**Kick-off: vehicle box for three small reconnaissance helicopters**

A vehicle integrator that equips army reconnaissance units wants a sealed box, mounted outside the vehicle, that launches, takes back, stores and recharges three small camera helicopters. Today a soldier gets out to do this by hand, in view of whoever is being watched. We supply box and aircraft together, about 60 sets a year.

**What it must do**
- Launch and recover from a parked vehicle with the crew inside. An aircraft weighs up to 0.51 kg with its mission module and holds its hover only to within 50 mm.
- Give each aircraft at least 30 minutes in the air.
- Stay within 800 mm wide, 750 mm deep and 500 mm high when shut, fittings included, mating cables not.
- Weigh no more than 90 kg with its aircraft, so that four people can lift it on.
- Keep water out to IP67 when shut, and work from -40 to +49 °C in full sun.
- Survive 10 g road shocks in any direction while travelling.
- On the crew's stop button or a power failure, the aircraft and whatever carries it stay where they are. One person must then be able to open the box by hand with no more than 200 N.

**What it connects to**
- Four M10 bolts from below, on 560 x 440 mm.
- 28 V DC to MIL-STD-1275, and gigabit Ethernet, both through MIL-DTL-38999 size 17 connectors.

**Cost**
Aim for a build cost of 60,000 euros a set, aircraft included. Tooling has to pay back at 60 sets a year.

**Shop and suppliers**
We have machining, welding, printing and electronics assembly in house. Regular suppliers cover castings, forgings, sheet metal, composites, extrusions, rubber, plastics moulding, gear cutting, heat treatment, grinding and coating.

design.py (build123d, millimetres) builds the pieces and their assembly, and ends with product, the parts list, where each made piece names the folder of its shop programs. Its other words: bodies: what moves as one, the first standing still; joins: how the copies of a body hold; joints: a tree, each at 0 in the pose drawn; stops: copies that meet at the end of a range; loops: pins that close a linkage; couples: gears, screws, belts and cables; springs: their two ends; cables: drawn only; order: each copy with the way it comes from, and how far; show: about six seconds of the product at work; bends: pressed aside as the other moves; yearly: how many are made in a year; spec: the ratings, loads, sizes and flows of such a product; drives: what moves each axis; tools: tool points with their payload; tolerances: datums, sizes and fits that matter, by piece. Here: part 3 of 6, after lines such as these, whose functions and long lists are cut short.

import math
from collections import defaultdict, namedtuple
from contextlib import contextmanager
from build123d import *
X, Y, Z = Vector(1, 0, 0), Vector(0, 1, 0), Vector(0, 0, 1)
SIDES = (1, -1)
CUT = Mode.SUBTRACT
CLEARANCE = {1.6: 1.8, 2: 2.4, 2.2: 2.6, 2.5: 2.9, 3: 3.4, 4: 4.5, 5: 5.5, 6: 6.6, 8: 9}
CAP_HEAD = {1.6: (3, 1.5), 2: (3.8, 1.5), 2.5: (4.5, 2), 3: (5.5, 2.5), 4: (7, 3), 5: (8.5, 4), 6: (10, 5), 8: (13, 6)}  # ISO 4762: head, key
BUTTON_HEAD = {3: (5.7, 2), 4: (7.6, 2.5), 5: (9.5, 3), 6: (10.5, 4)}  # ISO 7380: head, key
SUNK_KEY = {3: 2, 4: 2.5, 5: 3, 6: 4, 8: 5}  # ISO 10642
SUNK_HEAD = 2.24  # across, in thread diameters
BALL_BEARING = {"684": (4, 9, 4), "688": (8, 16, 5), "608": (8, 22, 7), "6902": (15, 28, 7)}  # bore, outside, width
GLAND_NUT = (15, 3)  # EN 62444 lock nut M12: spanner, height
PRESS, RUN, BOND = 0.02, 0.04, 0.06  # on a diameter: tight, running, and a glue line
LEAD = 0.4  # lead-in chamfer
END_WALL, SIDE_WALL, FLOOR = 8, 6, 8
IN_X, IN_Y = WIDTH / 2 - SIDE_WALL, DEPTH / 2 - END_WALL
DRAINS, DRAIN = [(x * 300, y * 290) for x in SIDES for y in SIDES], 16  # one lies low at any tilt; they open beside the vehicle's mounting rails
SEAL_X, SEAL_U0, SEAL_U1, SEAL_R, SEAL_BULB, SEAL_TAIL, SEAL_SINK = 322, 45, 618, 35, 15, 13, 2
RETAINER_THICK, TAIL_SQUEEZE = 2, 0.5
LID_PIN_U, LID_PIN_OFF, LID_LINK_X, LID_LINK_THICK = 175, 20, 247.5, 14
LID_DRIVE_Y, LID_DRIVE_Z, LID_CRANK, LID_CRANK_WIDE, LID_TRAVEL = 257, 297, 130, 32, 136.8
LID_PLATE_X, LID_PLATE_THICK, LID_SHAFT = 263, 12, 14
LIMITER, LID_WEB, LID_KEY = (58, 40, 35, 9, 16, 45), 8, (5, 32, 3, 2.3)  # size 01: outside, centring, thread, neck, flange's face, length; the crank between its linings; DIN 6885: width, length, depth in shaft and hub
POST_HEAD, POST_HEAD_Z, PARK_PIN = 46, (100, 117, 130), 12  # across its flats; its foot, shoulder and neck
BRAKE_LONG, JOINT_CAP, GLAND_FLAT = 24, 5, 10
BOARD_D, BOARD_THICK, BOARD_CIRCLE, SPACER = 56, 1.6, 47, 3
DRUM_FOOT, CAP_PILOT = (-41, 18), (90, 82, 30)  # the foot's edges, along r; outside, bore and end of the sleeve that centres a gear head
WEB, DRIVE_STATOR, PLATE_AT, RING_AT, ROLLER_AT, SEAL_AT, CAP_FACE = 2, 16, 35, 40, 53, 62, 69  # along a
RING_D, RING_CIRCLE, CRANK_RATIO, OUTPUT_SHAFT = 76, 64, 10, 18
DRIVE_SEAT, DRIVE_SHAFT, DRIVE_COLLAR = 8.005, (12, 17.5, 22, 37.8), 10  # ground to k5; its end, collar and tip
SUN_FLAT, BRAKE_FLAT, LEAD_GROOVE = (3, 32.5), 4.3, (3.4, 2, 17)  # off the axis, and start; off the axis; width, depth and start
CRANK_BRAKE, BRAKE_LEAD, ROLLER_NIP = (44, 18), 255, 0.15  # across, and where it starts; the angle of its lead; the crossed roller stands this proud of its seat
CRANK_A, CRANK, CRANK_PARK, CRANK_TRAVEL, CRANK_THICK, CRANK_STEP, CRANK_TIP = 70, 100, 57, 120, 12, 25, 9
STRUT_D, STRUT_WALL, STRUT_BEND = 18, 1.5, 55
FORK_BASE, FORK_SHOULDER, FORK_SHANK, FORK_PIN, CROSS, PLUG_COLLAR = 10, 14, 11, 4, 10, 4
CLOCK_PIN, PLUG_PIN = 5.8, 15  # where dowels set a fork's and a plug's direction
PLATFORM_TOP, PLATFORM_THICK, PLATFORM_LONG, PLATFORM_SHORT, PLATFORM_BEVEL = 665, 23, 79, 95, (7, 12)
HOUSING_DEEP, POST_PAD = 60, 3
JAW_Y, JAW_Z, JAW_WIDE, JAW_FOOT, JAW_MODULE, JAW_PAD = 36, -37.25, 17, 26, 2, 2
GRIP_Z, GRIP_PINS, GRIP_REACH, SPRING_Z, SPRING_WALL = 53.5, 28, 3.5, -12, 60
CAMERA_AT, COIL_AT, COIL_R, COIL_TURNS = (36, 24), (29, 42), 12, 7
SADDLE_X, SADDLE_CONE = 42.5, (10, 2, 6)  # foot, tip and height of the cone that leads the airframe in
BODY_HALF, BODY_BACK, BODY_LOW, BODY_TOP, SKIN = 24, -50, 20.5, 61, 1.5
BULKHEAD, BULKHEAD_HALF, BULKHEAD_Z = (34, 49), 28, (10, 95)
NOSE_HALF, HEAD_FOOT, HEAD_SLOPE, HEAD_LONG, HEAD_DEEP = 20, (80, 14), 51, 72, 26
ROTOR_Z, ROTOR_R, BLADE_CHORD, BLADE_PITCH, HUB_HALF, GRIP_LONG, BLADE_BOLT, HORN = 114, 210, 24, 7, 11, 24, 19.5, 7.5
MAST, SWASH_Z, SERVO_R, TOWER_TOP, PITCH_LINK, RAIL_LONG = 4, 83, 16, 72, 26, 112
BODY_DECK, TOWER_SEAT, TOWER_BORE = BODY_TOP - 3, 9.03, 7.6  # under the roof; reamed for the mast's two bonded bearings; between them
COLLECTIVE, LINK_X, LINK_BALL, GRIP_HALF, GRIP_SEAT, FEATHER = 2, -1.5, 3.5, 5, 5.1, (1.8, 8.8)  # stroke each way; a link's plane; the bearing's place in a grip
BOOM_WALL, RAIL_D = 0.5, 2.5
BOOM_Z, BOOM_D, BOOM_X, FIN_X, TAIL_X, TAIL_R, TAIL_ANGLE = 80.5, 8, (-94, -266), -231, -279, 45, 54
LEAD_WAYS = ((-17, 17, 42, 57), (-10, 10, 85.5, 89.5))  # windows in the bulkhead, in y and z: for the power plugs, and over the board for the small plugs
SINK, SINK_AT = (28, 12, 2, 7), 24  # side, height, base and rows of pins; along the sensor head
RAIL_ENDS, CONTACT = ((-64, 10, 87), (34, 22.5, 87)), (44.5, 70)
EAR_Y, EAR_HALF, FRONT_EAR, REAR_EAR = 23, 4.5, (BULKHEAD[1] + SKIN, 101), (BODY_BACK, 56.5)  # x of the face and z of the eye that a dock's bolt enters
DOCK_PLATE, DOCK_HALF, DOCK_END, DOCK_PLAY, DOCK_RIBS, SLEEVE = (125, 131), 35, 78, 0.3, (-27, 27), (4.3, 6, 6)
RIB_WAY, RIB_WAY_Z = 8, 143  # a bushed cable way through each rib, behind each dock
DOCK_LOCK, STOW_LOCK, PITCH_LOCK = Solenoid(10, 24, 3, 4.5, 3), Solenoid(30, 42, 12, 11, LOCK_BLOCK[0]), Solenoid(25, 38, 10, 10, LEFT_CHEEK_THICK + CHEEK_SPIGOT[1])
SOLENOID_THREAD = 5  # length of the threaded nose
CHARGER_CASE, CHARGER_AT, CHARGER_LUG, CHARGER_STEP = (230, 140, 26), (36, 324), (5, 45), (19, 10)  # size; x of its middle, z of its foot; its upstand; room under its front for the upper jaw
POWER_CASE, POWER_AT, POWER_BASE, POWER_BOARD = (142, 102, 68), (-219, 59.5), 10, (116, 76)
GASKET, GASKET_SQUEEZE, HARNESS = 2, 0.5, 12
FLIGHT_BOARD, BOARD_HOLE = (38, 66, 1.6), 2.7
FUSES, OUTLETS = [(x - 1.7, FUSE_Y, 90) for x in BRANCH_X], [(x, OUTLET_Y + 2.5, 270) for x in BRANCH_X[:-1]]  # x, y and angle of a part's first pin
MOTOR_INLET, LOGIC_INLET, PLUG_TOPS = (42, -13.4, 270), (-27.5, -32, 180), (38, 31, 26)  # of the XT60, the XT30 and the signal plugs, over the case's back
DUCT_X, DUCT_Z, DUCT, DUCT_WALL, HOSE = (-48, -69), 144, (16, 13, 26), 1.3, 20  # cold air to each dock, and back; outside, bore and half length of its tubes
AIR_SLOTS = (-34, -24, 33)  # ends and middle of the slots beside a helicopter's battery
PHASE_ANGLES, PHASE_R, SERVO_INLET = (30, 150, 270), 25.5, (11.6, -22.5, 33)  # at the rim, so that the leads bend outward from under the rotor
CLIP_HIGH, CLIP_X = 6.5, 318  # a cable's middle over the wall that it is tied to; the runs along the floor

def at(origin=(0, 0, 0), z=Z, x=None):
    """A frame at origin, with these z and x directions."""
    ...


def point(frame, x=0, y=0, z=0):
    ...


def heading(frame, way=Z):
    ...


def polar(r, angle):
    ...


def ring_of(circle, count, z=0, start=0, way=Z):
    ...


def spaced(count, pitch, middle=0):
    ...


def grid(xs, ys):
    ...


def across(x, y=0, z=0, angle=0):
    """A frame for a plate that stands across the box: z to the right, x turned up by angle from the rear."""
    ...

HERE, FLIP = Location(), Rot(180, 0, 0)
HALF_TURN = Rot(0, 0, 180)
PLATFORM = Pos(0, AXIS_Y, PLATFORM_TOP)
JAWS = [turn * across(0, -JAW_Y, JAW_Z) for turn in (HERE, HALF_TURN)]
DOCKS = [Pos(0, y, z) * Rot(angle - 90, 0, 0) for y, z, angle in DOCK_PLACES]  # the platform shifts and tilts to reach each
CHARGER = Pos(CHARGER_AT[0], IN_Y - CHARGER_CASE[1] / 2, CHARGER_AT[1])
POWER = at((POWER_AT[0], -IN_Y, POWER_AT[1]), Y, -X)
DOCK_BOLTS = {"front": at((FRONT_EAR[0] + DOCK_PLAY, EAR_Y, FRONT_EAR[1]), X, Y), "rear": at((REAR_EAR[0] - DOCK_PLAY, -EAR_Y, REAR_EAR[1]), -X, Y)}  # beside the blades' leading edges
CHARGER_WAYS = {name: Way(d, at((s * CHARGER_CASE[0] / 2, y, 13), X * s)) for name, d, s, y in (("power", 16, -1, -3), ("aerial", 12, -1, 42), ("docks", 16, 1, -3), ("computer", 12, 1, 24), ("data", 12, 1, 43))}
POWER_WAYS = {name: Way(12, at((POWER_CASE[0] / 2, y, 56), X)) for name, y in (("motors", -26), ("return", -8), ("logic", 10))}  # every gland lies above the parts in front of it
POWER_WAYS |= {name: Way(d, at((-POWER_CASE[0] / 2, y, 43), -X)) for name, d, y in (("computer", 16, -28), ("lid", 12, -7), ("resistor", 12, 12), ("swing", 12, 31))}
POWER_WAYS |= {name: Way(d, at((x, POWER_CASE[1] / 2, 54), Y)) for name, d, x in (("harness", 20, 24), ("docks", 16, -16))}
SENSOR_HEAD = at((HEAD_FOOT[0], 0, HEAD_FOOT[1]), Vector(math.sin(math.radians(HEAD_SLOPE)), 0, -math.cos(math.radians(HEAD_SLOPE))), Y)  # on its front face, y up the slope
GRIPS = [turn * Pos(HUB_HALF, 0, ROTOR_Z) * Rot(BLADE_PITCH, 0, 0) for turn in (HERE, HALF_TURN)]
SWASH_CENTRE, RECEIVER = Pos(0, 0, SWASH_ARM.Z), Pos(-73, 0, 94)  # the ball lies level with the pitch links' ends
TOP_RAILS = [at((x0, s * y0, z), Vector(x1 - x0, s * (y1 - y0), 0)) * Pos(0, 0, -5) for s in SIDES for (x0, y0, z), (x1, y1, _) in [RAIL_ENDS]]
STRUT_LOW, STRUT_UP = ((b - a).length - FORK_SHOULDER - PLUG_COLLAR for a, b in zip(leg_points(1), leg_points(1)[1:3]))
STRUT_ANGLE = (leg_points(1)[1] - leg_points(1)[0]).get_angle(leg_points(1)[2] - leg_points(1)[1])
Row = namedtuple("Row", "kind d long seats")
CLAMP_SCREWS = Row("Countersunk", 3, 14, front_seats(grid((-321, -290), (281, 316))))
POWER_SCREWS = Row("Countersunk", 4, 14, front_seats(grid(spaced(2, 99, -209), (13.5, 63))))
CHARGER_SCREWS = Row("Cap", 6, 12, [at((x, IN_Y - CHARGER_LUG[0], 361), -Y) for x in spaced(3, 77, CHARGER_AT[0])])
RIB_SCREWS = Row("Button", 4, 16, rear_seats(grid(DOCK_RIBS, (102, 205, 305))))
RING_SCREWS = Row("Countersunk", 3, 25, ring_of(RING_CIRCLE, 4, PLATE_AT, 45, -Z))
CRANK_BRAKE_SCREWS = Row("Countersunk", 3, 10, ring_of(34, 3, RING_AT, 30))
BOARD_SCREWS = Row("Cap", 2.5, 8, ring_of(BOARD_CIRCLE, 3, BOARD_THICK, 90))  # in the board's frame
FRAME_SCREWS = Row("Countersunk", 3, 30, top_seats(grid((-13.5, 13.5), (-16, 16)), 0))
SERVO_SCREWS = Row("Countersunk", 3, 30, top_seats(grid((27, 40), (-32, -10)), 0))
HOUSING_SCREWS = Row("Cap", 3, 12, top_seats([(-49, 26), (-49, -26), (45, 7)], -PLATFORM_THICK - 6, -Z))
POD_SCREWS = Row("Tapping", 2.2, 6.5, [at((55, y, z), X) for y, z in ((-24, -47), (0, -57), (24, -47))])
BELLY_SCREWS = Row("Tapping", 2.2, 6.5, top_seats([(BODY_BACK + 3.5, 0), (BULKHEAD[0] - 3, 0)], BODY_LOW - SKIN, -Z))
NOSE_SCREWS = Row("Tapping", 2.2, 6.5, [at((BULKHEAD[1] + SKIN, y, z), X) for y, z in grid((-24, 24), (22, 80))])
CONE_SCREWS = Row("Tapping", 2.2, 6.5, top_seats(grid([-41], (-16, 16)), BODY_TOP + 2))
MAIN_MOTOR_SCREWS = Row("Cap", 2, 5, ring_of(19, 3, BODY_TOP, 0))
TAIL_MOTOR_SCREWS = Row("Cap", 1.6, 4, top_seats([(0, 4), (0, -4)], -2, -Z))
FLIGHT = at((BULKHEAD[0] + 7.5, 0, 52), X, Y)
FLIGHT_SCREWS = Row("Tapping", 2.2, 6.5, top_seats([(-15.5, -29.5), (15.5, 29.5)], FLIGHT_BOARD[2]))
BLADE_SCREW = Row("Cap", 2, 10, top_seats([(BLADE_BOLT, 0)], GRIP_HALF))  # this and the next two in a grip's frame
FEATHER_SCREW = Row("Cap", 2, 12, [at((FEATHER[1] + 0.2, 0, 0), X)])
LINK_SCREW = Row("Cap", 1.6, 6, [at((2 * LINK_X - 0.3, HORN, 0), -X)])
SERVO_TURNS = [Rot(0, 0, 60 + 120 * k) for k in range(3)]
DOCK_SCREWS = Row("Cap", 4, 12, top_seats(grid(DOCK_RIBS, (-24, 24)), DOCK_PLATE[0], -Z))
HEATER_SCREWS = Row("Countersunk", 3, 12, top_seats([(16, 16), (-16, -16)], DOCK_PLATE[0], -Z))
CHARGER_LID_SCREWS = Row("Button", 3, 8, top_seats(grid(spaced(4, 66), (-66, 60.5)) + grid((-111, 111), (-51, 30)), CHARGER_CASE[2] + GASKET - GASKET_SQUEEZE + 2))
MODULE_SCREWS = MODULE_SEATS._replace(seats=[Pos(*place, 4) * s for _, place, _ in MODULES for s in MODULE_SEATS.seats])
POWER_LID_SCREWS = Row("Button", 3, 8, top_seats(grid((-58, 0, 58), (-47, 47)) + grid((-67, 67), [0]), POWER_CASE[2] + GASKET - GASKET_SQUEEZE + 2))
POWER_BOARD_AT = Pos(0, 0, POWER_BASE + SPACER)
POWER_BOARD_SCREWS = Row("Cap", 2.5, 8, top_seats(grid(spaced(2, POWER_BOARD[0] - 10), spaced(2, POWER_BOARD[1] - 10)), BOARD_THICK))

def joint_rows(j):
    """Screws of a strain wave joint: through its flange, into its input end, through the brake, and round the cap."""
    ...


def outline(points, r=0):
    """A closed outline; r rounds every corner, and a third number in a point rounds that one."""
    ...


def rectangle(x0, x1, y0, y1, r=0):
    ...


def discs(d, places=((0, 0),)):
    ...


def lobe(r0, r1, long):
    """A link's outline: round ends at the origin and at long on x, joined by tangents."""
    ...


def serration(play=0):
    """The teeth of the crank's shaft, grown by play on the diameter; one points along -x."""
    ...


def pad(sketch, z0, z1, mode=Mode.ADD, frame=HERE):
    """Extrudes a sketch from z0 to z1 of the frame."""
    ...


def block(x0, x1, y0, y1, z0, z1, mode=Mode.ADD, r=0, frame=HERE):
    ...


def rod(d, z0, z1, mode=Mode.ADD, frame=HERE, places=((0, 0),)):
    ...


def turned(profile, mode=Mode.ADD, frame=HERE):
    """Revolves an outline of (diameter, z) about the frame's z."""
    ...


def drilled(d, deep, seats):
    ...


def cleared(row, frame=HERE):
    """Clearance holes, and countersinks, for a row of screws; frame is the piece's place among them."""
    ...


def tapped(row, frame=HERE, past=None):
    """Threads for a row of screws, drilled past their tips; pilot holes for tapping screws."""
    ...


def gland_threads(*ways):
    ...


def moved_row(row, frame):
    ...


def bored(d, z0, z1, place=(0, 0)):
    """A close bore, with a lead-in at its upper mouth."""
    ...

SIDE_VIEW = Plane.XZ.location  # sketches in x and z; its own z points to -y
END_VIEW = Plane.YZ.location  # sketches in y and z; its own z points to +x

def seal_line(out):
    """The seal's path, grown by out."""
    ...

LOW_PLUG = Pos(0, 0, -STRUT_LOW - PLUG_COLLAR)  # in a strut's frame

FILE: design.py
def make_strut():
    out, up = polar(STRUT_UP, 90 - STRUT_ANGLE)
    with BuildPart() as strut:
        with BuildLine() as path:
            FilletPolyline((0, 0, -STRUT_LOW), (0, 0, 0), (out, 0, up), radius=STRUT_BEND)
        sweep((discs(STRUT_D) - discs(STRUT_D - 2 * STRUT_WALL)).moved(Pos(0, 0, -STRUT_LOW)), path.line)
        rod(2.05, -10, 10, CUT, LOW_PLUG * Pos(0, 0, PLUG_PIN) * END_VIEW)
    return strut.part


# ================================================================ platform and gripper
def fork_seats():
    """The six slanted faces under the platform's corners, z pointing out of them."""
    return [PLATFORM.inverse() * g.seat * Pos(0, 0, -FORK_SHOULDER) for g in LEGS]


def make_platform():
    half = (PLATFORM_SHORT - PLATFORM_LONG / 2) / math.cos(math.radians(30))
    corners = [tuple(point(Rot(0, 0, 120 * k), s * half, -PLATFORM_LONG))[:2] for k in range(3) for s in (-1, 1)]
    slot = JAW_WIDE / 2 + 0.5
    with BuildPart() as platform:
        pad(outline(corners, 10), -PLATFORM_THICK, 0)
        for k, s in grid(range(3), SIDES):  # the corners lean with the forks under them
            corner = Rot(0, 0, 120 * k) * Pos(s * half, -PLATFORM_LONG) * Rot(0, 0, s * 30) * END_VIEW
            pad(outline([(0, 0), (PLATFORM_BEVEL[0], 0), (0, -PLATFORM_BEVEL[1])]), -20, 20, CUT, corner)
        for seat in fork_seats():
            block(-120, 120, -120, 120, 0, 40, CUT, frame=seat)
            turned([(0, -30), (8, -30), (8, -LEAD), (8 + 2 * LEAD, 0), (0, 0)], CUT, seat)
            rod(2.05, -3.5, 0, CUT, seat, [(CLOCK_PIN, 0)])
        bored(6 - PRESS, -9, 0, (SADDLE_X, 0))
        block(-slot, slot, -SPRING_WALL, SPRING_WALL, -PLATFORM_THICK, 0, CUT, 4.5)
        block(-43, -21, -42, 42, -PLATFORM_THICK, -4, CUT, 6)
        rod(14, -PLATFORM_THICK, 0, CUT, places=[CAMERA_AT])
        cleared(FRAME_SCREWS)
        cleared(SERVO_SCREWS)
        tapped(HOUSING_SCREWS)
    return platform.part


def make_saddle():
    """The helicopter lands on it: the cone gathers 4 mm each way, and the shoulder sets the height of the sockets."""
    (foot, tip, high), top = SADDLE_CONE, BULKHEAD_Z[0]
    with BuildPart() as saddle:
        turned([(0, -8), (5.2, -8), (6, LEAD - 8), (6, 0), (14, 0), (14, top), (foot, top), (tip, top + high), (0, top + high)])
    return saddle.part


def make_gripper_frame():
    slot = JAW_WIDE / 2 + 0.2
    with BuildPart() as frame:
        block(-18, 18, -46, 46, 2 - HOUSING_DEEP, -PLATFORM_THICK, r=2)
        block(-slot, slot, -50, 50, -54, -PLATFORM_THICK, CUT)
        turned([(0, 2 - HOUSING_DEEP), (PARK_PIN + 2.3, 2 - HOUSING_DEEP), (PARK_PIN + 0.3, 3 - HOUSING_DEEP), (PARK_PIN + 0.3, -54), (0, -54)], CUT)  # socket for the post's pin
        rod(6.03, -20, 20, CUT, JAWS[0])
        rod(6 - PRESS, -20, 20, CUT, JAWS[1])
        tapped(FRAME_SCREWS)
    return frame.part


POD = Pos(0, 0, -PLATFORM_THICK) * END_VIEW


def make_gripper_housing():
    top, low = -PLATFORM_THICK, -HOUSING_DEEP
    with BuildPart() as housing:
        pad(outline([(-58, -34), (-40, -52), (52, -52), (52, 52), (-40, 52), (-58, 34)], 5), low, top)
        pad(outline([(-56, -33), (-39, -50), (50, -50), (50, 50), (-39, 50), (-56, 33)], 3), low + 2, top, CUT)
        rod(50, 49, 53, CUT, POD)
        for seat in POD_SCREWS.seats:
            rod(5.6, -6.6, -3, frame=seat)
        rod(11, low + 1, top, places=[tuple(seat.position)[:2] for seat in HOUSING_SCREWS.seats])
        drilled(6.5, 40, [s * Pos(0, 0, 40) for s in HOUSING_SCREWS.seats])
        cleared(HOUSING_SCREWS)
        tapped(POD_SCREWS)
        rod(PARK_PIN + 4, low, low + 2, CUT)
        block(COIL_AT[0] - 10, COIL_AT[0] + 10, COIL_AT[1] - 9.5, 51, low + 1, low + 6)
        rod(12.2, low, low + 6, CUT, places=[COIL_AT])  # for the coiled lead's gland, with a pocket for its nut
        with BuildSketch(Plane.XY.offset(low)), Locations(COIL_AT):
            RegularPolygon(GLAND_NUT[0] / 2 + 0.15, 6, major_radius=False)
        extrude(amount=GLAND_NUT[1], mode=CUT)
        rod(4, low, low + 2, CUT, places=grid([-32], (-44, 44)))  # drains for what comes through the jaws' slot
    return housing.part


def make_plug_cover():
    top, low = -PLATFORM_THICK, -HOUSING_DEEP
    with BuildPart() as cover:
        pad(outline([(-42, top), (42, top), (42, low + 14), (22, low - 2), (-22, low - 2), (-42, low + 14)]), 52, 55, frame=END_VIEW)
        turned([(0, 52), (62, 52), (62, 72, 12), (0, 72)], frame=POD)
        turned([(0, 52), (57, 52), (57, 69.5, 9.5), (0, 69.5)], CUT, POD)
        block(50, 80, -60, 60, top, top + 40, CUT)
        cleared(POD_SCREWS)
    return cover.part


def sector(first):
    """Four involute teeth, the first at that many pitches from x, on a fan from the pivot."""
    teeth, pressure = 2 * JAW_Y / JAW_MODULE, math.radians(20)
    base, root, tip = JAW_Y * math.cos(pressure), JAW_Y - 1.25 * JAW_MODULE, JAW_Y + JAW_MODULE

    def half(r):  # half a tooth's angle, with backlash
        angle = math.acos(min(base / r, 1))
        return math.degrees((math.pi / 2 - 0.03) / teeth + math.tan(pressure) - pressure - math.tan(angle) + angle)

    edge = [(0, -7)]
    with BuildSketch(mode=Mode.PRIVATE) as sketch:
        with BuildLine():
            for k in range(4):
                middle = (first + k) * 360 / teeth
                for way in (-1, 1):
                    flank = [polar(r, middle + way * half(r)) for r in (root, JAW_Y, tip)][::-way]
                    Line(edge[-1], flank[0])
                    ThreePointArc(*flank)
                    edge.append(flank[-1])
            Polyline(edge[-1], (0, 7), edge[0])
        make_face()
    return sketch.sketch


def jaw(first_tooth):
    """x points to the other jaw, y up from the pivot."""
    half, face, grip, deck = JAW_WIDE / 2, JAW_Y - BODY_HALF - JAW_PAD, GRIP_Z - JAW_Z, -JAW_Z
    pad(outline([(-8, -8, 7.5), (8, -8, 7.5), (8, deck + 2), (5, deck + 24), (5, grip - 7.5, 3.2), (8.4, grip - 7.5), (8.4, grip), (-8, grip), (-8, grip - 7), (-6, deck + 24), (-8, deck + 2)]), -half, half)
    block(-8, face, grip - 7.5, grip + 7.5, -20, 20, r=1.5)
    pad(outline([(deck + 3, -JAW_FOOT / 2), (deck + 3, JAW_FOOT / 2), (deck + 22, half), (deck + 22, -half)]), -6, 5, frame=END_VIEW)
    pad(sector(first_tooth), -3, 3)
    drilled(3 - PRESS, 18, [at((face, grip, s * GRIP_PINS / 2), X) for s in SIDES])
    drilled(9, 4, [at((-8, SPRING_Z - JAW_Z, 0), -X)])


def make_driven_jaw():
    with BuildPart() as part:
        jaw(-2)
        rod(6.02, -20, 20, CUT)
        rod(2.5 - PRESS, -9, 9, CUT, Pos(0, 0, 5.75) * END_VIEW)
    return part.part


def make_following_jaw():
    with BuildPart() as part:
        jaw(-1.5)
        rod(6.03, -20, 20, CUT)
    return part.part


def make_jaw_pad():
    with BuildPart() as rubber:
        block(-20, 20, -6, 6, 0, JAW_PAD, r=1)
        rod(3.2, 0, JAW_PAD, CUT, places=[(s * GRIP_PINS / 2, 0) for s in SIDES])
    return rubber.part


SPRING_FITTED, SPRING_FREE, SPRING_D, SPRING_WIRE, SPRING_COILS = SPRING_WALL - JAW_Y - 4, 27.5, 8.5, 1.1, 9


def make_jaw_spring():
    with BuildPart() as spring:
        turned([(SPRING_D, 0), (SPRING_D, SPRING_FITTED), (SPRING_D - 2 * SPRING_WIRE, SPRING_FITTED), (SPRING_D - 2 * SPRING_WIRE, 0)])
    return spring.part


# ================================================================ helicopter
def facets(x, half, z0, z1, bevel):
    """A section across the helicopter, with bevelled corners."""
    right = [(half - bevel, z0), (half, z0 + bevel), (half, z1 - bevel), (half - bevel, z1)]
    return outline(right + [(-y, z) for y, z in reversed(right)]).moved(across(x))


def make_airframe():
    (back, front), (low, top), deck, seat = BULKHEAD, BULKHEAD_Z, BODY_DECK, TOWER_SEAT
    with BuildPart() as frame:
        pad(outline([(BODY_BACK, 6 - BODY_HALF), (BODY_BACK + 6, -BODY_HALF), (back + 1, -BODY_HALF), (back + 1, BODY_HALF), (BODY_BACK + 6, BODY_HALF), (BODY_BACK, BODY_HALF - 6)]), BODY_LOW, BODY_TOP)
        loft([facets(back, BULKHEAD_HALF - 3, low + 2, top - 3, 6), facets(back + 5, BULKHEAD_HALF, low, top, 6), facets(front, BULKHEAD_HALF, low, top, 6)], ruled=True)
        for s in SIDES:  # ears for the dock's bolts, bevelled to lead in
            for (face, z), way, foot, long in ((FRONT_EAR, -1, top - 7, 11.5), (REAR_EAR, 1, REAR_EAR[1] - EAR_HALF, 8)):
                ear = [(face, top if way < 0 else foot), (face, z + EAR_HALF - 1.5), (face + 1.5 * way, z + EAR_HALF), (face + (long - 3) * way, z + EAR_HALF), (face + long * way, z), (face + long * way, foot)]
                pad(outline(ear + [(front, foot), (front, top)] * (way < 0)), s * (EAR_Y - (4 if way < 0 else 6)), s * (BULKHEAD_HALF - 0.5), frame=SIDE_VIEW)
        rod(13, BODY_TOP, TOWER_TOP)
        pad(outline([(BODY_BACK + SKIN, 6.9 - BODY_HALF), (BODY_BACK + 6.9, SKIN - BODY_HALF), (back, SKIN - BODY_HALF), (back, BODY_HALF - SKIN), (BODY_BACK + 6.9, BODY_HALF - SKIN), (BODY_BACK + SKIN, BODY_HALF - 6.9)]), BODY_LOW, deck, CUT)
        extrude(facets(front, BULKHEAD_HALF - 7, low + 3, top - 4, 3), amount=back + SKIN - front, dir=X, mode=CUT)  # bay of the flight board
        foot, tip, high = SADDLE_CONE
        block(back + 1, front - 0.2, -foot / 2 - 1.3, foot / 2 + 1.3, low + 2, low + high + 2)
        turned([(0, low), (foot + 0.4, low), (tip, low + high + 0.3), (0, low + high + 0.3)], CUT, Pos(SADDLE_X, 0))
        for screw, wall in zip(BELLY_SCREWS.seats, (BODY_BACK + 1, back + 1)):
            block(screw.position.X - math.copysign(2.5, wall), wall, -3, 3, BODY_LOW, BODY_LOW + 9)
        for x, y, _ in (screw.position for screw in CONE_SCREWS.seats):
            block(BODY_BACK + 7, x + 3, y - math.copysign(3, y), math.copysign(BODY_HALF - 1, y), deck - 3, deck)
        rod(5, back + SKIN - FLIGHT.position.X, 0, frame=FLIGHT, places=[tuple(s.position)[:2] for s in FLIGHT_SCREWS.seats])
        turned([(0, deck), (seat, deck), (seat, deck + 4), (TOWER_BORE, deck + 4), (TOWER_BORE, TOWER_TOP - 4), (seat, TOWER_TOP - 4), (seat, TOWER_TOP), (0, TOWER_TOP)], CUT)  # two bearings 684
        for s, x in grid(SIDES, spaced(2, GRIP_PINS)):  # sockets for the gripper's pins
            socket = at((x, s * BODY_HALF, GRIP_Z), Y * s)
            block(x - 5.5, x + 5.5, s * (BODY_HALF - 4.6), s * (BODY_HALF - 1), GRIP_Z - 5.5, deck)
            turned([(0, 0), (9, 0), (4, -2), (3.4, -3.8), (0, -3.8)], CUT, socket)
        for turn in SERVO_TURNS:
            block(SERVO_R - 4.1, SERVO_R + 4.1, -6.1, 6.1, BODY_TOP - 1, BODY_TOP, CUT, frame=turn)
        for s in SIDES:
            drilled(5, 2, [at((CONTACT[0], s * BULKHEAD_HALF, CONTACT[1]), Y * s)])
            drilled(2, 8, [at((CONTACT[0], s * BULKHEAD_HALF, CONTACT[1]), Y * s)])
            block(BODY_BACK, BODY_BACK + 8, s * (EAR_Y - 6), s * BODY_HALF, REAR_EAR[1] - EAR_HALF, deck)  # behind the rear ear
            block(16, 31, s * 22, s * 25, 23, 25, CUT)
            drilled(2.5, 1, [at((CONTACT[0], s * BULKHEAD_HALF, 42), Y * s)])
            for z in spaced(5, 4.5, AIR_SLOTS[2]):  # cooling slots
                block(*AIR_SLOTS[:2], s * 22, s * 25, z - 1, z + 1, CUT)
        drilled(DOCK_LOCK.bolt + 0.5, DOCK_LOCK.stroke + 1, DOCK_BOLTS.values())
        rod(4, deck, BODY_TOP, CUT, places=[(-29, 0)])  # way for the tail motor's leads
        for rail in TOP_RAILS:
            rod(RAIL_D + 0.1, 90, RAIL_LONG + 12, CUT, rail)
        for window in LEAD_WAYS:
            block(*window, back, back + SKIN, CUT, 1.5, END_VIEW)
        cleared(MAIN_MOTOR_SCREWS)
        for row in (BELLY_SCREWS, NOSE_SCREWS, CONE_SCREWS, moved_row(FLIGHT_SCREWS, FLIGHT)):
            tapped(row)
    return frame.part


def make_belly():
    with BuildPart() as belly:
        pad(outline([(BODY_BACK, 6 - BODY_HALF), (BODY_BACK + 6, -BODY_HALF), (BULKHEAD[0] - 0.2, -BODY_HALF), (BULKHEAD[0] - 0.2, BODY_HALF), (BODY_BACK + 6, BODY_HALF), (BODY_BACK, BODY_HALF - 6)]), BODY_LOW - SKIN, BODY_LOW)
        for s in SIDES:  # keels that fair it into the bulkhead
            pad(outline([(14, BODY_LOW - SKIN), (BULKHEAD[0] - 0.2, BODY_LOW - SKIN), (BULKHEAD[0] - 0.2, 12)]), s * (BODY_HALF - SKIN), s * BODY_HALF, frame=SIDE_VIEW)
        cleared(BELLY_SCREWS)
    return belly.part


UP_CAMERA = at((62, 0, 96))


def make_nose():
    x0, (low, top), sink = BULKHEAD[1], BULKHEAD_Z, SINK[0] / 2 + 0.3
    back = [(p.X, p.Z) for p in (point(SENSOR_HEAD, 0, y, -HEAD_DEEP) for y in (HEAD_LONG, 0))]
    with BuildPart() as nose:
        extrude(facets(x0, BULKHEAD_HALF, low, top, 6), amount=SKIN, dir=X)
        pad(outline([(x0, low), (x0, top), (x0 + 18, top - 1), *back, (HEAD_FOOT[0] - 1, HEAD_FOOT[1] + 0.8), (HEAD_FOOT[0] - 3, low + 2)]), 1 - NOSE_HALF, NOSE_HALF - 1, frame=SIDE_VIEW)
        rod(14, -8, 3, frame=UP_CAMERA)
        pad(outline([(x0, 34), (x0, top - 8), (x0 + 20, top - 8), (x0 + 20, top - 2.8, 1), (back[0][0] - 5, back[0][1] - 1.2, 1.5), (back[1][0] + 1, 34)]), 2.5 - NOSE_HALF, NOSE_HALF - 2.5, CUT, SIDE_VIEW)
        block(x0, 56, 2.5 - NOSE_HALF, NOSE_HALF - 2.5, low + 2.5, 35, CUT)
        pad(outline([(53, 47), (70, 74), (88, 74), (62, 40)], 1.5), -NOSE_HALF, NOSE_HALF, CUT, SIDE_VIEW)  # side windows
        for s in SIDES:
            for z in spaced(3, 5, 27):  # louvres
                block(58, 56 + (z - 10) / 4 + 5, s * (NOSE_HALF - 2), s * NOSE_HALF, z - 1.2, z + 1.2, CUT)
            drilled(3, 0.6, [at((58, s * (NOSE_HALF - 1), 80), Y * s)])
        block(-8, 8, 34, 56, -HEAD_DEEP - 5, -HEAD_DEEP, CUT, 3, SENSOR_HEAD)  # cable way
        block(-sink, sink, SINK_AT - sink, SINK_AT + sink, -HEAD_DEEP - 5, -HEAD_DEEP, CUT, 0.5, SENSOR_HEAD)  # the heat sink stands between the side windows
        for y in spaced(5, 6):  # the rotor's wash comes down on it through these
            block(73, 95, y - 2, y + 2, 82, top, CUT, 1.5)
        rod(11.1, -12, 3, CUT, UP_CAMERA)
        cleared(NOSE_SCREWS)
    return nose.part


HEAD_CAMERAS = [("Daylight camera", at((0, 14, 0))), ("Thermal camera", at((0, 52, 0))), *(("Thermal camera", at((s * NOSE_HALF, 34, -14), X * s)) for s in SIDES)]


def head_outline(side, end, foot):
    """The sensor head, arched at its top; side and end are taken off its full size, and foot rounds its lower corners."""
    half, top = NOSE_HALF - side, HEAD_LONG - end
    return outline([(-half, end, foot), (half, end, foot), (half, top, 10 - end), (-half, top, 10 - end)])


def make_sensor_head():
    with BuildPart() as head:
        loft([head_outline(*sizes).moved(Pos(0, 0, z)) for z, sizes in ((-HEAD_DEEP, (0, 0, 3)), (-6, (0, 0, 3)), (0, (4, 2, 6)))], ruled=True)
        pad(head_outline(2, 2, 2), -HEAD_DEEP, -6, CUT)
        pad(head_outline(6, 5, 4), -6, -2.5, CUT)
        for s in SIDES:  # the catches' ribs
            block(s * NOSE_HALF, s * (NOSE_HALF + 1), 6, 61, -HEAD_DEEP, -22)
            pad(rectangle(9, 58, -21, -7, 2) - rectangle(25, 43, -20, -8, 1), s * NOSE_HALF, s * (NOSE_HALF + 1), frame=END_VIEW)  # raised panel round the side window
            rod(7, s * (NOSE_HALF - 1), s * (NOSE_HALF + 1.5), frame=END_VIEW, places=grid((10, 61), [-22]))  # hinge and catch
            drilled(3, 1, [at((s * (NOSE_HALF + 1.5), y, -22), X * s) for y in (10, 61)])
            block(41, 52, -15, -11.5, s * (NOSE_HALF - 2), s * (NOSE_HALF + 1), CUT, 1, END_VIEW)  # air slot
        drilled(11.1, 8, [place for _, place in HEAD_CAMERAS])
        drilled(16, 0.8, [place for _, place in HEAD_CAMERAS[:2]])  # bezels
    return head.part


def make_tail_cone():
    with BuildPart() as cone:
        loft([facets(-108, 8, 72.5, 89, 3), facets(-76, 12, 70, 98, 4), facets(-64, 13, 64, 96, 4)], ruled=True)
        pad(outline([(-76, 71), (-52, 56), (BODY_BACK - 0.2, 56), (BODY_BACK - 0.2, BODY_TOP), (-36, BODY_TOP), (-36, 66), (-64, 88), (-70, 88)]), -9, 9, frame=SIDE_VIEW)
        block(-46, -36, -20, 20, BODY_TOP, BODY_TOP + 2, r=2)
        pad(outline([(-66, 80), (-44, 65), (-52, 64), (-68, 73)], 1), -10, 10, CUT, SIDE_VIEW)
        rod(12, -112, -108, frame=Pos(0, 0, BOOM_Z) * END_VIEW)  # collar
        drilled(BOOM_D + 0.1, 112 + BOOM_X[0], [at((-112, 0, BOOM_Z), -X)])
        drilled(5, 80, [at((-108, 0, BOOM_Z), -X)])  # way for the tail motor's leads and the aerial's feed
        block(-7.1, 7.1, -7.1, 7.1, 0, 6, CUT, frame=RECEIVER)
        rod(3, BOOM_Z - RECEIVER.position.Z, 0, CUT, RECEIVER)
        for rail in TOP_RAILS:
            rod(RAIL_D + 0.1, 0, 12, CUT, rail)
        cleared(CONE_SCREWS)
    return cone.part


def make_top_rail():
    with BuildPart() as rail:
        rod(RAIL_D, 0, RAIL_LONG)
    return rail.part


BOOM = at((BOOM_X[0], 0, BOOM_Z), -X, Z)


def make_boom():
    with BuildPart() as boom:
        turned([(BOOM_D, 0), (BOOM_D, BOOM_X[0] - BOOM_X[1]), (BOOM_D - 2 * BOOM_WALL, BOOM_X[0] - BOOM_X[1]), (BOOM_D - 2 * BOOM_WALL, 0)])
        drilled(2.4, 2, [BOOM.inverse() * at((FIN_X, 0, BOOM_Z + BOOM_D / 2))])  # the aerial's feed leaves here
    return boom.part


AERIAL = at((-9, 0, 30), Vector(-9, 0, 26), Y)  # on the fin's tip, pointing away from the boom's top hole


def make_fin():
    with BuildPart() as fin:
        pad(outline([(6, 0), (-7.5, 30.5), (-10.5, 29.5), (-7, 0), (-37, -71), (-34, -72)]), -1.2, 1.2, frame=SIDE_VIEW)
        rod(3.6, -26, 0, frame=AERIAL)
        turned([(0, -9), (10, -9), (13, -4), (13, 6), (10, 12), (0, 12)], frame=END_VIEW)
        rod(BOOM_D + 0.1, -12, 14, CUT, END_VIEW)
        drilled(1.5, 31, [AERIAL * Pos(0, 0, 2)])  # for the aerial and its feed
    return fin.part


def make_tail_mount():
    socket = BOOM_X[1] - TAIL_X
    with BuildPart() as mount:
        rod(18, -2, 0)
        turned([(0, 6), (13, 6), (13, 13), (11, socket + 12), (0, socket + 12)], frame=Pos(0, 0, -2) * END_VIEW)
        rod(15.5, 0, 10, CUT)
        rod(BOOM_D + 0.1, socket, socket + 13, CUT, Pos(0, 0, -2) * END_VIEW)
        rod(4, 5, socket, CUT, Pos(0, 0, -2) * END_VIEW)
        cleared(TAIL_MOTOR_SCREWS)
    return mount.part


def make_tail_rotor():
    with BuildPart() as rotor:
        rod(7, 0, 5)
        for turn in (HERE, HALF_TURN):
            loft([rectangle(-c / 2, c / 2, -0.5, 0.5, 0.3).moved(turn * across(r, 0, 2.5, a)) for r, c, a in ((2, 4, 28), (14, 10, 22), (TAIL_R, 5, 10))], ruled=True)
        rod(1.5, 0, 5, CUT)
    return rotor.part


BELL_GRIP = 5  # how deep the mast is pressed into the motor's bell
MAST_Z, MAST_SEAT = (BODY_DECK - BELL_GRIP, ROTOR_Z - 3), MAST + 0.005  # ground to k5


def make_mast():
    with BuildPart() as mast:
        turned([(0, MAST_Z[0]), (MAST - 0.6, MAST_Z[0]), (MAST_SEAT, MAST_Z[0] + 0.3), (MAST_SEAT, MAST_Z[1] - 0.3), (MAST - 0.6, MAST_Z[1]), (0, MAST_Z[1])])
        rod(1.52, -3, 3, CUT, Pos(0, 0, ROTOR_Z - 7) * SIDE_VIEW)
    return mast.part


def make_rotor_hub():
    with BuildPart() as hub:
        block(-HUB_HALF, HUB_HALF, -4, 4, -4, 4, r=1)
        rod(8 - 0.2, -11, -4)
        rod(MAST + 0.02, -11, -3, CUT)
        for grip in GRIPS:
            tapped(moved_row(FEATHER_SCREW, grip), Pos(0, 0, ROTOR_Z), past=3)
        rod(1.5 - PRESS, -5, 5, CUT, Pos(0, 0, -7) * SIDE_VIEW)
    return hub.part

def make_blade_grip():
    with BuildPart() as grip:
        pad(outline([(0.3, -4), (GRIP_LONG, -4), (GRIP_LONG, 4), (3.3, 4), (3.3, HORN + 2.5), (0.3, HORN + 2.5)]), -GRIP_HALF, GRIP_HALF)
        block(13, 30, -5, 5, -1.25, 1.25, CUT)
        turned([(0, 0), (3.6, 0), (3.6, FEATHER[0]), (GRIP_SEAT, FEATHER[0]), (GRIP_SEAT, GRIP_LONG), (0, GRIP_LONG)], CUT, END_VIEW)  # the blade's pull bears on this shoulder
        tapped(LINK_SCREW)
        drilled(CLEARANCE[2], GRIP_HALF, BLADE_SCREW.seats)
        tapped(BLADE_SCREW)
    return grip.part


def aerofoil(x, chord, thick):
    """A flat-bottomed section whose nose points to +y."""
    nose, low = 0.3 * chord, -1.25
    edge = low + 0.85  # the thinnest that the mould fills
    with BuildSketch(across(x), mode=Mode.PRIVATE) as sketch:
        with BuildLine():
            Polyline((nose - chord + 0.05, edge), (nose - chord, low), (nose, low), (nose - 0.05, edge))
            Spline((nose - 0.05, edge), (nose - 0.1 * chord, low + 0.88 * thick), (0, low + thick), (nose - 0.65 * chord, low + 0.8 * thick), (nose - chord + 0.05, edge))
        make_face()
    return sketch.sketch


def make_main_blade():
    tip = ROTOR_R - HUB_HALF - BLADE_BOLT
    with BuildPart() as blade:
        loft([aerofoil(6, 9, 2.3), aerofoil(28, BLADE_CHORD, 2.4), aerofoil(tip - 20, BLADE_CHORD - 4, 1.8), aerofoil(tip, 12, 1.3)], ruled=True)
        block(-5, 8, -5, 4, -1.25, 1.25, r=3)
        rod(2.1, -2, 2, CUT)
    return blade.part


# ================================================================ docks and cases
def make_dock():
    """Stiff cheeks take the helicopter between its blades, ramps gather 3 mm each way, two bolts lock it, and two nozzles cool its battery."""
    (low, top), inner, play = DOCK_PLATE, BULKHEAD_HALF + DOCK_PLAY, DOCK_PLAY
    with BuildPart() as dock:
        block(-DOCK_END, DOCK_END, -DOCK_HALF, DOCK_HALF, low, top)
        for s in SIDES:
            for x0, x1, tip in ((30, DOCK_END, 58), (-DOCK_END, -30, 44), (-30, 30, 104)):
                pad(outline([(s * inner, low), (s * inner, tip + 6), (s * (inner + 3.6), tip), (s * DOCK_HALF, tip), (s * DOCK_HALF, low)]), x0, x1, frame=END_VIEW)
            for (face, z), way in ((FRONT_EAR, -1), (REAR_EAR, 1)):  # the ears come up against these
                block(face - way * play, face + way * 8, s * (EAR_Y - 1), s * DOCK_HALF, z + EAR_HALF + play, z + EAR_HALF + 8)
            drilled(6, 8, [at((CONTACT[0], s * DOCK_HALF, CONTACT[1]), Y * s)])
        for seat in DOCK_BOLTS.values():  # x outward or inward, y up or down
            up, long = heading(seat, Y).Z, DOCK_END - abs(seat.position.X)
            out = math.copysign(1, seat.position.Y)
            boss = [(-7, 8), (-7, -2), (-2.5, -6.7), (-1.5, -12), (DOCK_HALF - EAR_Y, -12), (DOCK_HALF - EAR_Y, 12), (-3, 12)]
            pad(outline([(out * x, up * y) for x, y in boss]), 0, long, frame=seat)
            pad(outline([(up * -12, 0), (up * -12, 3.5), (up * -5, 0)]), out * -7, out * (inner - EAR_Y), CUT, seat * END_VIEW)
            rod(DOCK_LOCK.bolt + 0.3, 0, long, CUT, seat)
            rod(DOCK_LOCK.d + 0.2, DOCK_LOCK.nose - 0.2, long, CUT, seat)
        # Cold air comes down one cheek, passes the battery through the airframe's slots, and goes back up the other
        (tube, bore, half), (back, front, middle), wall, skin = DUCT, AIR_SLOTS, DUCT_WALL, BODY_HALF + play
        for s, x in zip(SIDES, DUCT_X):
            pad(outline([(s * skin, 62), (s * skin, middle - 12), (s * (skin + 3.6), middle - 18), (s * DOCK_HALF, middle - 18), (s * DOCK_HALF, 62)]), back - 6, front + wall, frame=END_VIEW)
            block(x - tube / 2, x + tube / 2, -14, 14, top, DUCT_Z)
            block(x - tube / 2, x + tube / 2, 0, s * DOCK_HALF, top, top + 2)
            rod(tube, -half, half, frame=Pos(x, 0, DUCT_Z) * SIDE_VIEW)
            rod(bore, -half, half, CUT, Pos(x, 0, DUCT_Z) * SIDE_VIEW)
            block(x - 6, x + 6, -6, 6, low + wall, DUCT_Z, CUT)
            block(x - 6, x + 6, 0, s * (DOCK_HALF - wall), low + wall, top + 2 - wall, CUT)
            down = [(x - 6, top), (x + 6, top), (x + 6, 112), (-31.5, 76), (-31.5, 58), (front, 50), (front, middle - 10), (back - 4, middle - 10), (back - 4, 52), (-44, 58), (-44, 72), (x - 6, 106)]
            pad(outline(down), -s * (inner + wall), -s * (DOCK_HALF - wall), CUT, SIDE_VIEW)
            block(back, front, s * BODY_HALF, s * (inner + 2 * wall), middle - 10, middle + 10, CUT)
        rod(32, low, top, CUT)
        drilled(SLEEVE[1] + BOND, SLEEVE[2], DOCK_SCREWS.seats)
        cleared(HEATER_SCREWS)
    return dock.part


def make_dock_rib():
    face = [(p.Y, p.Z) for dock in DOCKS for p in (point(dock, 0, y, DOCK_PLATE[1]) for y in (-35, 35))]
    with BuildPart() as rib:
        pad(outline([(IN_Y, face[0][1]), *face, (IN_Y, face[-1][1])]), -4, 4)
        tapped(RIB_SCREWS, across(DOCK_RIBS[0]))
        for dock in DOCKS:
            rod(RIB_WAY, -4, 4, CUT, places=[tuple(point(dock, z=RIB_WAY_Z))[1:]])
            tapped(moved_row(DOCK_SCREWS, dock), across(DOCK_RIBS[0]))
    return rib.part


def make_charger_case():
    long, wide, high = CHARGER_CASE
    with BuildPart() as case:
        block(-long / 2, long / 2, -wide / 2, wide / 2, 0, high, r=4)
        block(4 - long / 2, long / 2 - 4, wide / 2 - CHARGER_LUG[0], wide / 2, high, CHARGER_LUG[1])
        block(8 - long / 2, long / 2 - 8, CHARGER_STEP[0] + 3 - wide / 2, wide / 2 - 14, 4, high, CUT, 8)
        block(-long / 2, long / 2, -wide / 2, CHARGER_STEP[0] - wide / 2, 0, CHARGER_STEP[1], CUT)
        tapped(CHARGER_LID_SCREWS)
        cleared(CHARGER_SCREWS, CHARGER)
        cleared(MODULE_SCREWS)
        gland_threads(*CHARGER_WAYS.values())
    return case.part


def make_charger_lid():
    long, wide, high = CHARGER_CASE
    with BuildPart() as lid:
        block(-long / 2, long / 2, -wide / 2, wide / 2 - CHARGER_LUG[0] - 0.4, 0, 2, r=4)
        cleared(CHARGER_LID_SCREWS, Pos(0, 0, high + GASKET - GASKET_SQUEEZE))
    return lid.part


def make_charger_gasket():
    long, wide, high = CHARGER_CASE
    with BuildPart() as gasket:
        block(-long / 2, long / 2, -wide / 2, wide / 2 - CHARGER_LUG[0] - 0.4, 0, GASKET, r=4)
        block(8 - long / 2, long / 2 - 8, 8 - wide / 2, wide / 2 - 14, 0, GASKET, CUT, 8)
        cleared(CHARGER_LID_SCREWS, Pos(0, 0, high))
    return gasket.part


def make_power_case():
    long, wide, high = POWER_CASE
    with BuildPart() as case:
        block(-long / 2, long / 2, -wide / 2, wide / 2, 0, high, r=4)
        block(8 - long / 2, long / 2 - 8, 8 - wide / 2, wide / 2 - 8, POWER_BASE, high, CUT, 9.5)
        tapped(POWER_LID_SCREWS)
        tapped(POWER_SCREWS, POWER, past=2.1)  # the drill's point stays inside the sealed floor
        tapped(moved_row(POWER_BOARD_SCREWS, POWER_BOARD_AT))
        gland_threads(*POWER_WAYS.values())
    return case.part


def make_power_lid():
    long, wide, high = POWER_CASE
    with BuildPart() as lid:
        block(-long / 2, long / 2, -wide / 2, wide / 2, 0, 2, r=4)
        cleared(POWER_LID_SCREWS, Pos(0, 0, high + GASKET - GASKET_SQUEEZE))
    return lid.part


def make_power_gasket():
    long, wide, high = POWER_CASE
    with BuildPart() as gasket:
        block(-long / 2, long / 2, -wide / 2, wide / 2, 0, GASKET, r=4)
        block(8 - long / 2, long / 2 - 8, 8 - wide / 2, wide / 2 - 8, 0, GASKET, CUT, 9.5)
        cleared(POWER_LID_SCREWS, Pos(0, 0, high))
    return gasket.part


CLAMP = at((-305.5, -IN_Y, 298.5), Y, -X)


def make_harness_clamp():
    """Holds the fixed end of the loop that follows the carrier."""
    with BuildPart() as clamp:
        block(-24, 24, -23, 23, 0, 16, r=3)
        block(-HARNESS / 2 - 0.2, HARNESS / 2 + 0.2, -24, 24, 0, HARNESS - 0.4, CUT)  # its screws squeeze the harness against the wall
        tapped(CLAMP_SCREWS, CLAMP)
    return clamp.part


def lead_holes(d, places, pins):
    """Holes in a board for the same pins (x, y) of several parts, each at (x, y, angle)."""
    drilled(d, BOARD_THICK, [Pos(x, y, BOARD_THICK) * Rot(0, 0, angle) * Pos(*pin) for x, y, angle in places for pin in pins])


def make_servo_board():
    with BuildPart() as board:
        rod(BOARD_D, 0, BOARD_THICK)
        drilled(BOARD_HOLE, BOARD_THICK, BOARD_SCREWS.seats)
        lead_holes(1.6, [(0, 0, angle) for angle in PHASE_ANGLES], [(PHASE_R, 0)])
        lead_holes(1.6, [SERVO_INLET], [(0, 0), (4.8, 0)])
    return board.part


def make_power_board():
    long, wide = POWER_BOARD
    with BuildPart() as board:
        block(-long / 2, long / 2, -wide / 2, wide / 2, 0, BOARD_THICK, r=3)
        drilled(BOARD_HOLE, BOARD_THICK, POWER_BOARD_SCREWS.seats)
        lead_holes(4.5, [MOTOR_INLET], [(0, 0), (7.2, 0)])  # XT60
        lead_holes(1.8, [LOGIC_INLET, *OUTLETS], [(0, 0), (5, 0)])  # XT30
        lead_holes(1.78, FUSES, grid((0, 9.92), (0, -3.4)))
    return board.part


def make_flight_board():
    wide, long, thick = FLIGHT_BOARD
    with BuildPart() as board:
        block(-wide / 2, wide / 2, -long / 2, long / 2, 0, thick, r=3)
        drilled(BOARD_HOLE, thick, FLIGHT_SCREWS.seats)
    return board.part


# ================================================================ standard parts
def socket_key(key, top, deep):
    with BuildSketch(mode=Mode.PRIVATE) as sketch:
        RegularPolygon(key / 2, 6, major_radius=False)
    pad(sketch.sketch, top - deep, top, CUT)


def make_screw(kind, d, long):
    tip = [(d, 0.12 * d - long), (0.76 * d, -long), (0, -long)]
    with BuildPart() as screw:
        if kind == "Cap":
            head, key = CAP_HEAD[d]
            turned([(0, d), (head - 0.2 * d, d), (head, 0.9 * d), (head, 0), (d, 0), *tip])
            socket_key(key, d, d / 2)
        elif kind == "Button":
            head, key = BUTTON_HEAD[d]
            turned([(0, 0.55 * d), (0.63 * head, 0.55 * d), (0.86 * head, 0.38 * d), (head, 0.1 * d), (head, 0), (d, 0), *tip])
            socket_key(key, 0.55 * d, 0.35 * d)
        elif kind == "Countersunk":
            turned([(0, 0), (SUNK_HEAD * d, 0), (d, (1 - SUNK_HEAD) * d / 2), *tip])
            socket_key(SUNK_KEY[d], 0, 0.4 * d)
        else:
            turned([(0, 1.8), (3, 1.8), (4.2, 1), (4.2, 0), (d, 0), *tip])
            for turn in (0, 90):
                block(-1, 1, -0.25, 0.25, 0.8, 1.8, CUT, frame=Rot(0, 0, turn))
    return screw.part


def make_pin(d, long):
    with BuildPart() as pin:
        turned([(0, 0), (0.8 * d, 0), (d, 0.1 * d), (d, long - 0.1 * d), (0.8 * d, long), (0, long)])
    return pin.part


def make_ring(bore, outside, thick):
    """A washer, spacer, magnet or contact pad."""
    with BuildPart() as ring:
        turned([(bore, 0), (outside, 0), (outside, thick), (bore, thick)])
    return ring.part


def make_stud(d, long):
    with BuildPart() as stud:
        turned([(0, 0), (d, 0), (d, 0.12 * d - long), (0.76 * d, -long), (0, -long)])
    return stud.part


def make_lock_nut():
    with BuildPart() as nut:
        with BuildSketch():
            RegularPolygon(4, 6, major_radius=False)
            Circle(2.5, mode=CUT)
        extrude(amount=2.5)
    return nut.part


def make_blind_nut():
    with BuildPart() as nut:
        turned([(10, 0), (15, 0), (16, 0.5), (16, FLOOR), (22, FLOOR), (22, FLOOR + 2), (16, FLOOR + 2), (16, 22, 3), (0, 22), (0, 18), (10, 18)])
    return nut.part


def make_shoulder_screw():
    with BuildPart() as screw:
        turned([(0, 21.5), (12, 21.5), (13, 21), (13, 16), (8, 16), (8, 0), (4.6, 0), (4.6, -2.6), (6, -2.6), (6, -10.4), (4.8, -11), (0, -11)])
        socket_key(4, 21.5, 3.3)
    return screw.part


def make_bush(bore, outside, long, flange):
    with BuildPart() as bush:
        turned([(bore, 1), (flange, 1), (flange, 0), (outside, 0), (outside, 1.8 - long), (outside - 0.9, 1 - long), (bore, 1 - long)])
    return bush.part


def make_metal_bush(bore, outside, long, flange, thick):
    with BuildPart() as bush:
        turned([(bore, thick), (flange, thick), (flange, 0), (outside, 0), (outside, thick - long + 0.5), (outside - 1, thick - long), (bore, thick - long)])
    return bush.part


def make_key():
    wide, long, *_ = LID_KEY
    with BuildPart() as key:
        pad(lobe(wide / 2, wide / 2, long - wide), 0, wide, frame=Pos((wide - long) / 2, 0))
    return key.part


def make_set_screw(d, long):
    with BuildPart() as screw:
        add(make_stud(d, long))
        socket_key(d / 2, 0, 0.6 * d)
    return screw.part


def make_screw_plug():
    with BuildPart() as plug:
        turned([(0, 3), (17, 3), (17, 0), (12, 0), (12, -11), (10, -12), (0, -12)])
        socket_key(6, 3, 7)
    return plug.part


def make_lid_switch():
    with BuildPart() as switch:
        turned([(0, 3), (8, 3), (8, -15), (0, -15)])
    return switch.part


def make_drain():
    with BuildPart() as valve:
        turned([(9, 0), (DRAIN, 0), (DRAIN, FLOOR), (9, FLOOR), (9, 5), (0, 5), (0, 4), (9, 4)])  # its flap opens outward only
        socket_key(10, FLOOR, 2.5)
    return valve.part


def make_cable_clip():
    """The cable runs along y."""
    with BuildPart() as clip:
        block(-9.5, 9.5, -9.5, 9.5, 0, 2)
        pad(discs(10.6) - discs(8.4), -1.8, 1.8, frame=Pos(0, 0, CLIP_HIGH) * SIDE_VIEW)
    return clip.part


def make_inner_ring(size):
    bore, outside, wide = BALL_BEARING[size]
    return make_ring(bore, bore + 0.32 * (outside - bore), wide)


def make_outer_ring(size):
    bore, outside, wide = BALL_BEARING[size]
    shield, land = bore + 0.32 * (outside - bore) + 0.2, outside - 0.32 * (outside - bore)
    with BuildPart() as ring:
        turned([(shield, 0.3), (land, 0.3), (land, 0), (outside, 0), (outside, wide), (land, wide), (land, wide - 0.3), (shield, wide - 0.3)])
    return ring.part


def make_roller_outer_ring():
    with BuildPart() as ring:
        turned([(33.2, 0), (40.2, 0), (41, 0.4), (41, 7.6), (40.2, 8), (33.2, 8), (33.2, 6.1), (37.4, 4), (33.2, 1.9)])
    return ring.part


def make_roller_inner_ring():
    with BuildPart() as ring:
        turned([(25, 0), (32.2, 0), (32.2, 1.9), (32.7, 1.9), (36.9, 4), (32.7, 6.1), (32.2, 6.1), (32.2, 8), (25, 8)])
    return ring.part


def make_shaft_seal():
    with BuildPart() as seal:
        turned([(39, 0), (40, 0.5), (40, 7), (29.5, 7), (29.5, 3), (28, 1.8), (29.5, 0.6), (32, 0.6), (32, 5.5), (37, 5.5), (37, 0)])
    return seal.part


def make_o_ring():
    with BuildPart() as ring:
        Torus(CAP_PILOT[0] / 2 + 0.75, 0.75)
    return ring.part


def make_rod_end():
    with BuildPart() as body:
        rod(16, -3, 3, frame=SIDE_VIEW)
        rod(9, -27, -6.8)
        Sphere(5.585, mode=CUT)
        rod(5, -27, -16, CUT)
    return body.part


def make_rod_end_ball():
    with BuildPart() as ball:
        Sphere(5.555)
        Box(12, 8, 12, mode=Mode.INTERSECT)
        rod(5, -4, 4, CUT, SIDE_VIEW)
    return ball.part


def make_lid_seal():
    """A switch strip lies in its bulb: the shut lid leaves it free, and a finger flattens the bulb onto it."""
    middle = SEAL_BULB / 2 - SEAL_SINK
    with BuildPart() as seal:
        bulb = (discs(SEAL_BULB) - discs(SEAL_BULB - 3)).moved(at((0, SEAL_U0, middle), X))
        sweep(bulb, seal_line(0).face().outer_wire().moved(Pos(0, 0, middle)))
        pad(seal_line(-3.5) - seal_line(-SEAL_TAIL), -SEAL_SINK, TAIL_SQUEEZE)
    return seal.part


# ================================================================ motors, reducers and brakes
def make_stator(m):
    with BuildPart() as stack:
        turned([(m.gap, 0), (m.outside, 0), (m.outside, m.stack), (m.gap, m.stack)])
        with Locations((0, 0, m.stack / 2)), PolarLocations(m.gap / 2, 18):
            Box(2.4, 1.2, m.stack, mode=CUT)
        block(m.outside / 2 - 2, m.outside, -1.5, 1.5, 0, m.stack, CUT, frame=Rot(0, 0, BRAKE_LEAD))  # keyway
    return stack.part


def make_windings(m):
    tall, inner, outer = (m.long - m.stack) / 2, m.gap + 2.6, m.outside - 2 * m.rim
    with BuildPart() as windings:
        for end in (FLIP, Pos(0, 0, m.stack)):
            turned([(inner, 0), (outer, 0), (outer, tall - 1), (outer - 2, tall), (inner + 2, tall), (inner, tall - 1)], frame=end)
    return windings.part


def make_rotor(m):
    with BuildPart() as rotor:
        turned([(m.bore, -2), (m.gap - 1.2, -2), (m.gap - 1.2, m.stack + 2), (m.bore, m.stack + 2)])
    return rotor.part


def make_reducer_housing(j):
    with BuildPart() as housing:
        turned([(j.shaft + 0.9, -j.deep), (j.body - 1.6, -j.deep), (j.body, 0.8 - j.deep), (j.body, 0), (j.flange, 0), (j.flange, j.flange_thick), (j.body, j.flange_thick),
                (j.body, j.face - 1), (j.output + 0.9, j.face - 1), (j.output + 0.9, 2), (j.shaft + 0.9, 2)])
        cleared(joint_rows(j)[0]._replace(long=j.flange_thick))
    return housing.part


def output_screws(j):
    return Row("Cap", j.output_screw, 2 * j.output_screw - 1, ring_of(j.output_circle, 12, j.face))


def make_reducer_output(j):
    with BuildPart() as output:
        turned([(j.shaft + 0.9, 2.3), (j.output, 2.3), (j.output, j.face - 0.5), (j.output - 1, j.face), (j.shaft + 0.9, j.face)])
        tapped(output_screws(j), past=1)
    return output.part


def make_reducer_input(j):
    with BuildPart() as shaft:
        turned([(j.bore, j.input_end), (j.input, j.input_end), (j.input, -j.deep - 0.4), (j.shaft, -j.deep - 0.4), (j.shaft, j.face + 1), (j.bore, j.face + 1)])
        tapped(joint_rows(j)[1], past=1)
    return shaft.part


def make_brake():
    with BuildPart() as brake:
        turned([(17, 0), (56, 0), (56, BRAKE_LONG), (17, BRAKE_LONG), (17, 19.3), (41, 19.3), (41, 15.7), (17, 15.7)])
        drilled(CLEARANCE[3], BRAKE_LONG, ring_of(48, 3, BRAKE_LONG, 30))
        rod(7, 0, BRAKE_LONG, CUT, places=[(0, 25)])  # channel for leads
    return brake.part


def make_brake_disc():
    with BuildPart() as disc:
        turned([(0, 10), (16, 10), (16, 16), (40, 16), (40, 19), (16, 19), (16, 22), (0, 22)])
        pad(discs(8.02) - rectangle(3.51, 5, -5, 5), 10, 22, CUT)
    return disc.part


def make_crank_brake():
    d, low = CRANK_BRAKE
    with BuildPart() as brake:
        turned([(17, low), (d, low), (d, PLATE_AT), (22.05, PLATE_AT), (22.05, low + 2.9), (39, low + 2.9), (39, low + 0.9), (17, low + 0.9)])
        tapped(CRANK_BRAKE_SCREWS, past=1.5)
    return brake.part


def make_crank_brake_disc():
    low, flat = CRANK_BRAKE[1], DRIVE_COLLAR / 2 - 0.69
    with BuildPart() as disc:
        turned([(0, low), (16, low), (16, low + 1.1), (38, low + 1.1), (38, low + 2.7), (0, low + 2.7)])
        pad(discs(DRIVE_COLLAR + 0.02) - rectangle(flat, 6, -6, 6), low, low + 3, CUT)
    return disc.part


def make_solenoid(s, thread=0):
    """z runs back from the face that its bolt stands out of; a threaded nose lies in front of the case."""
    with BuildPart() as case:
        rod(s.d, s.nose, s.nose + s.long)
        if thread:
            rod(thread, s.nose - SOLENOID_THREAD, s.nose)
        rod(s.bolt + 0.06, 0, s.nose + 2, CUT)
        rod(s.bolt + 3.1, s.nose + 2, s.nose + 2 + s.long / 4 + s.stroke, CUT)
    return case.part


def make_solenoid_bolt(s):
    front, tip = s.nose + 2, 0.3 - s.stroke
    with BuildPart() as bolt:
        turned([(0, tip), (0.7 * s.bolt, tip), (s.bolt - 0.02, tip + 0.2 * s.bolt), (s.bolt - 0.02, front), (s.bolt + 3, front), (s.bolt + 3, front + s.long / 4), (0, front + s.long / 4)])
    return bolt.part


def make_ring_gear():
    with BuildPart() as ring:
        turned([(56, RING_AT), (RING_D, RING_AT), (RING_D, ROLLER_AT), (37, ROLLER_AT), (37, ROLLER_AT - 1.5), (56, ROLLER_AT - 1.5)])
        drilled(CLEARANCE[3], RING_SCREWS.long, RING_SCREWS.seats)
    return ring.part


def make_planet_carrier():
    end = CRANK_A + CRANK_THICK
    with BuildPart() as carrier:
        turned([(0, 45.5), (50, 45.5), (50, ROLLER_AT - 2), (30, ROLLER_AT - 2), (30, ROLLER_AT), (25, ROLLER_AT), (25, ROLLER_AT + 4), (OUTPUT_SHAFT, ROLLER_AT + 4),
                (OUTPUT_SHAFT, CRANK_A - 1.5), (OUTPUT_SHAFT - 2, CRANK_A - 0.5), (0, CRANK_A - 0.5)])
        rod(24.5, RING_AT + 0.4, 45.5, places=[polar(15.55, 120 * k) for k in range(3)])
        pad(outline(serration()), CRANK_A - 0.5, end)
        turned([(0, end - 2), (4, end), (0, end)], CUT)  # centre hole
    return carrier.part


def make_sun_gear():
    with BuildPart() as sun:
        turned([(8 - PRESS, DRIVE_SHAFT[2] + 10), (10.5, DRIVE_SHAFT[2] + 10), (10.5, RING_AT), (6.2, RING_AT), (6.2, 45), (0, 45), (0, 38), (8 - PRESS, 38)])
        block(SUN_FLAT[0] + 0.01, 4.5, -2.7, 2.7, SUN_FLAT[1] + 0.5, 38)
    return sun.part


LID_CRANK_X = LID_LINK_X - 1.5 - LID_CRANK_WIDE
SLIP_HUB = Pos(0, 0, -1) * FLIP  # this and the next in the lid drive's frame
LID_KEYWAY = at((LID_KEY[2] - LID_SHAFT / 2, 0, -1 - LID_KEY[1] / 2), -X, Z)
SLIP_SCREW = at((LID_KEY[2] - LID_SHAFT / 2 - LID_KEY[0] - 10, 0, LIMITER[3] / 2), -X)  # in the hub's frame; it bears on the key
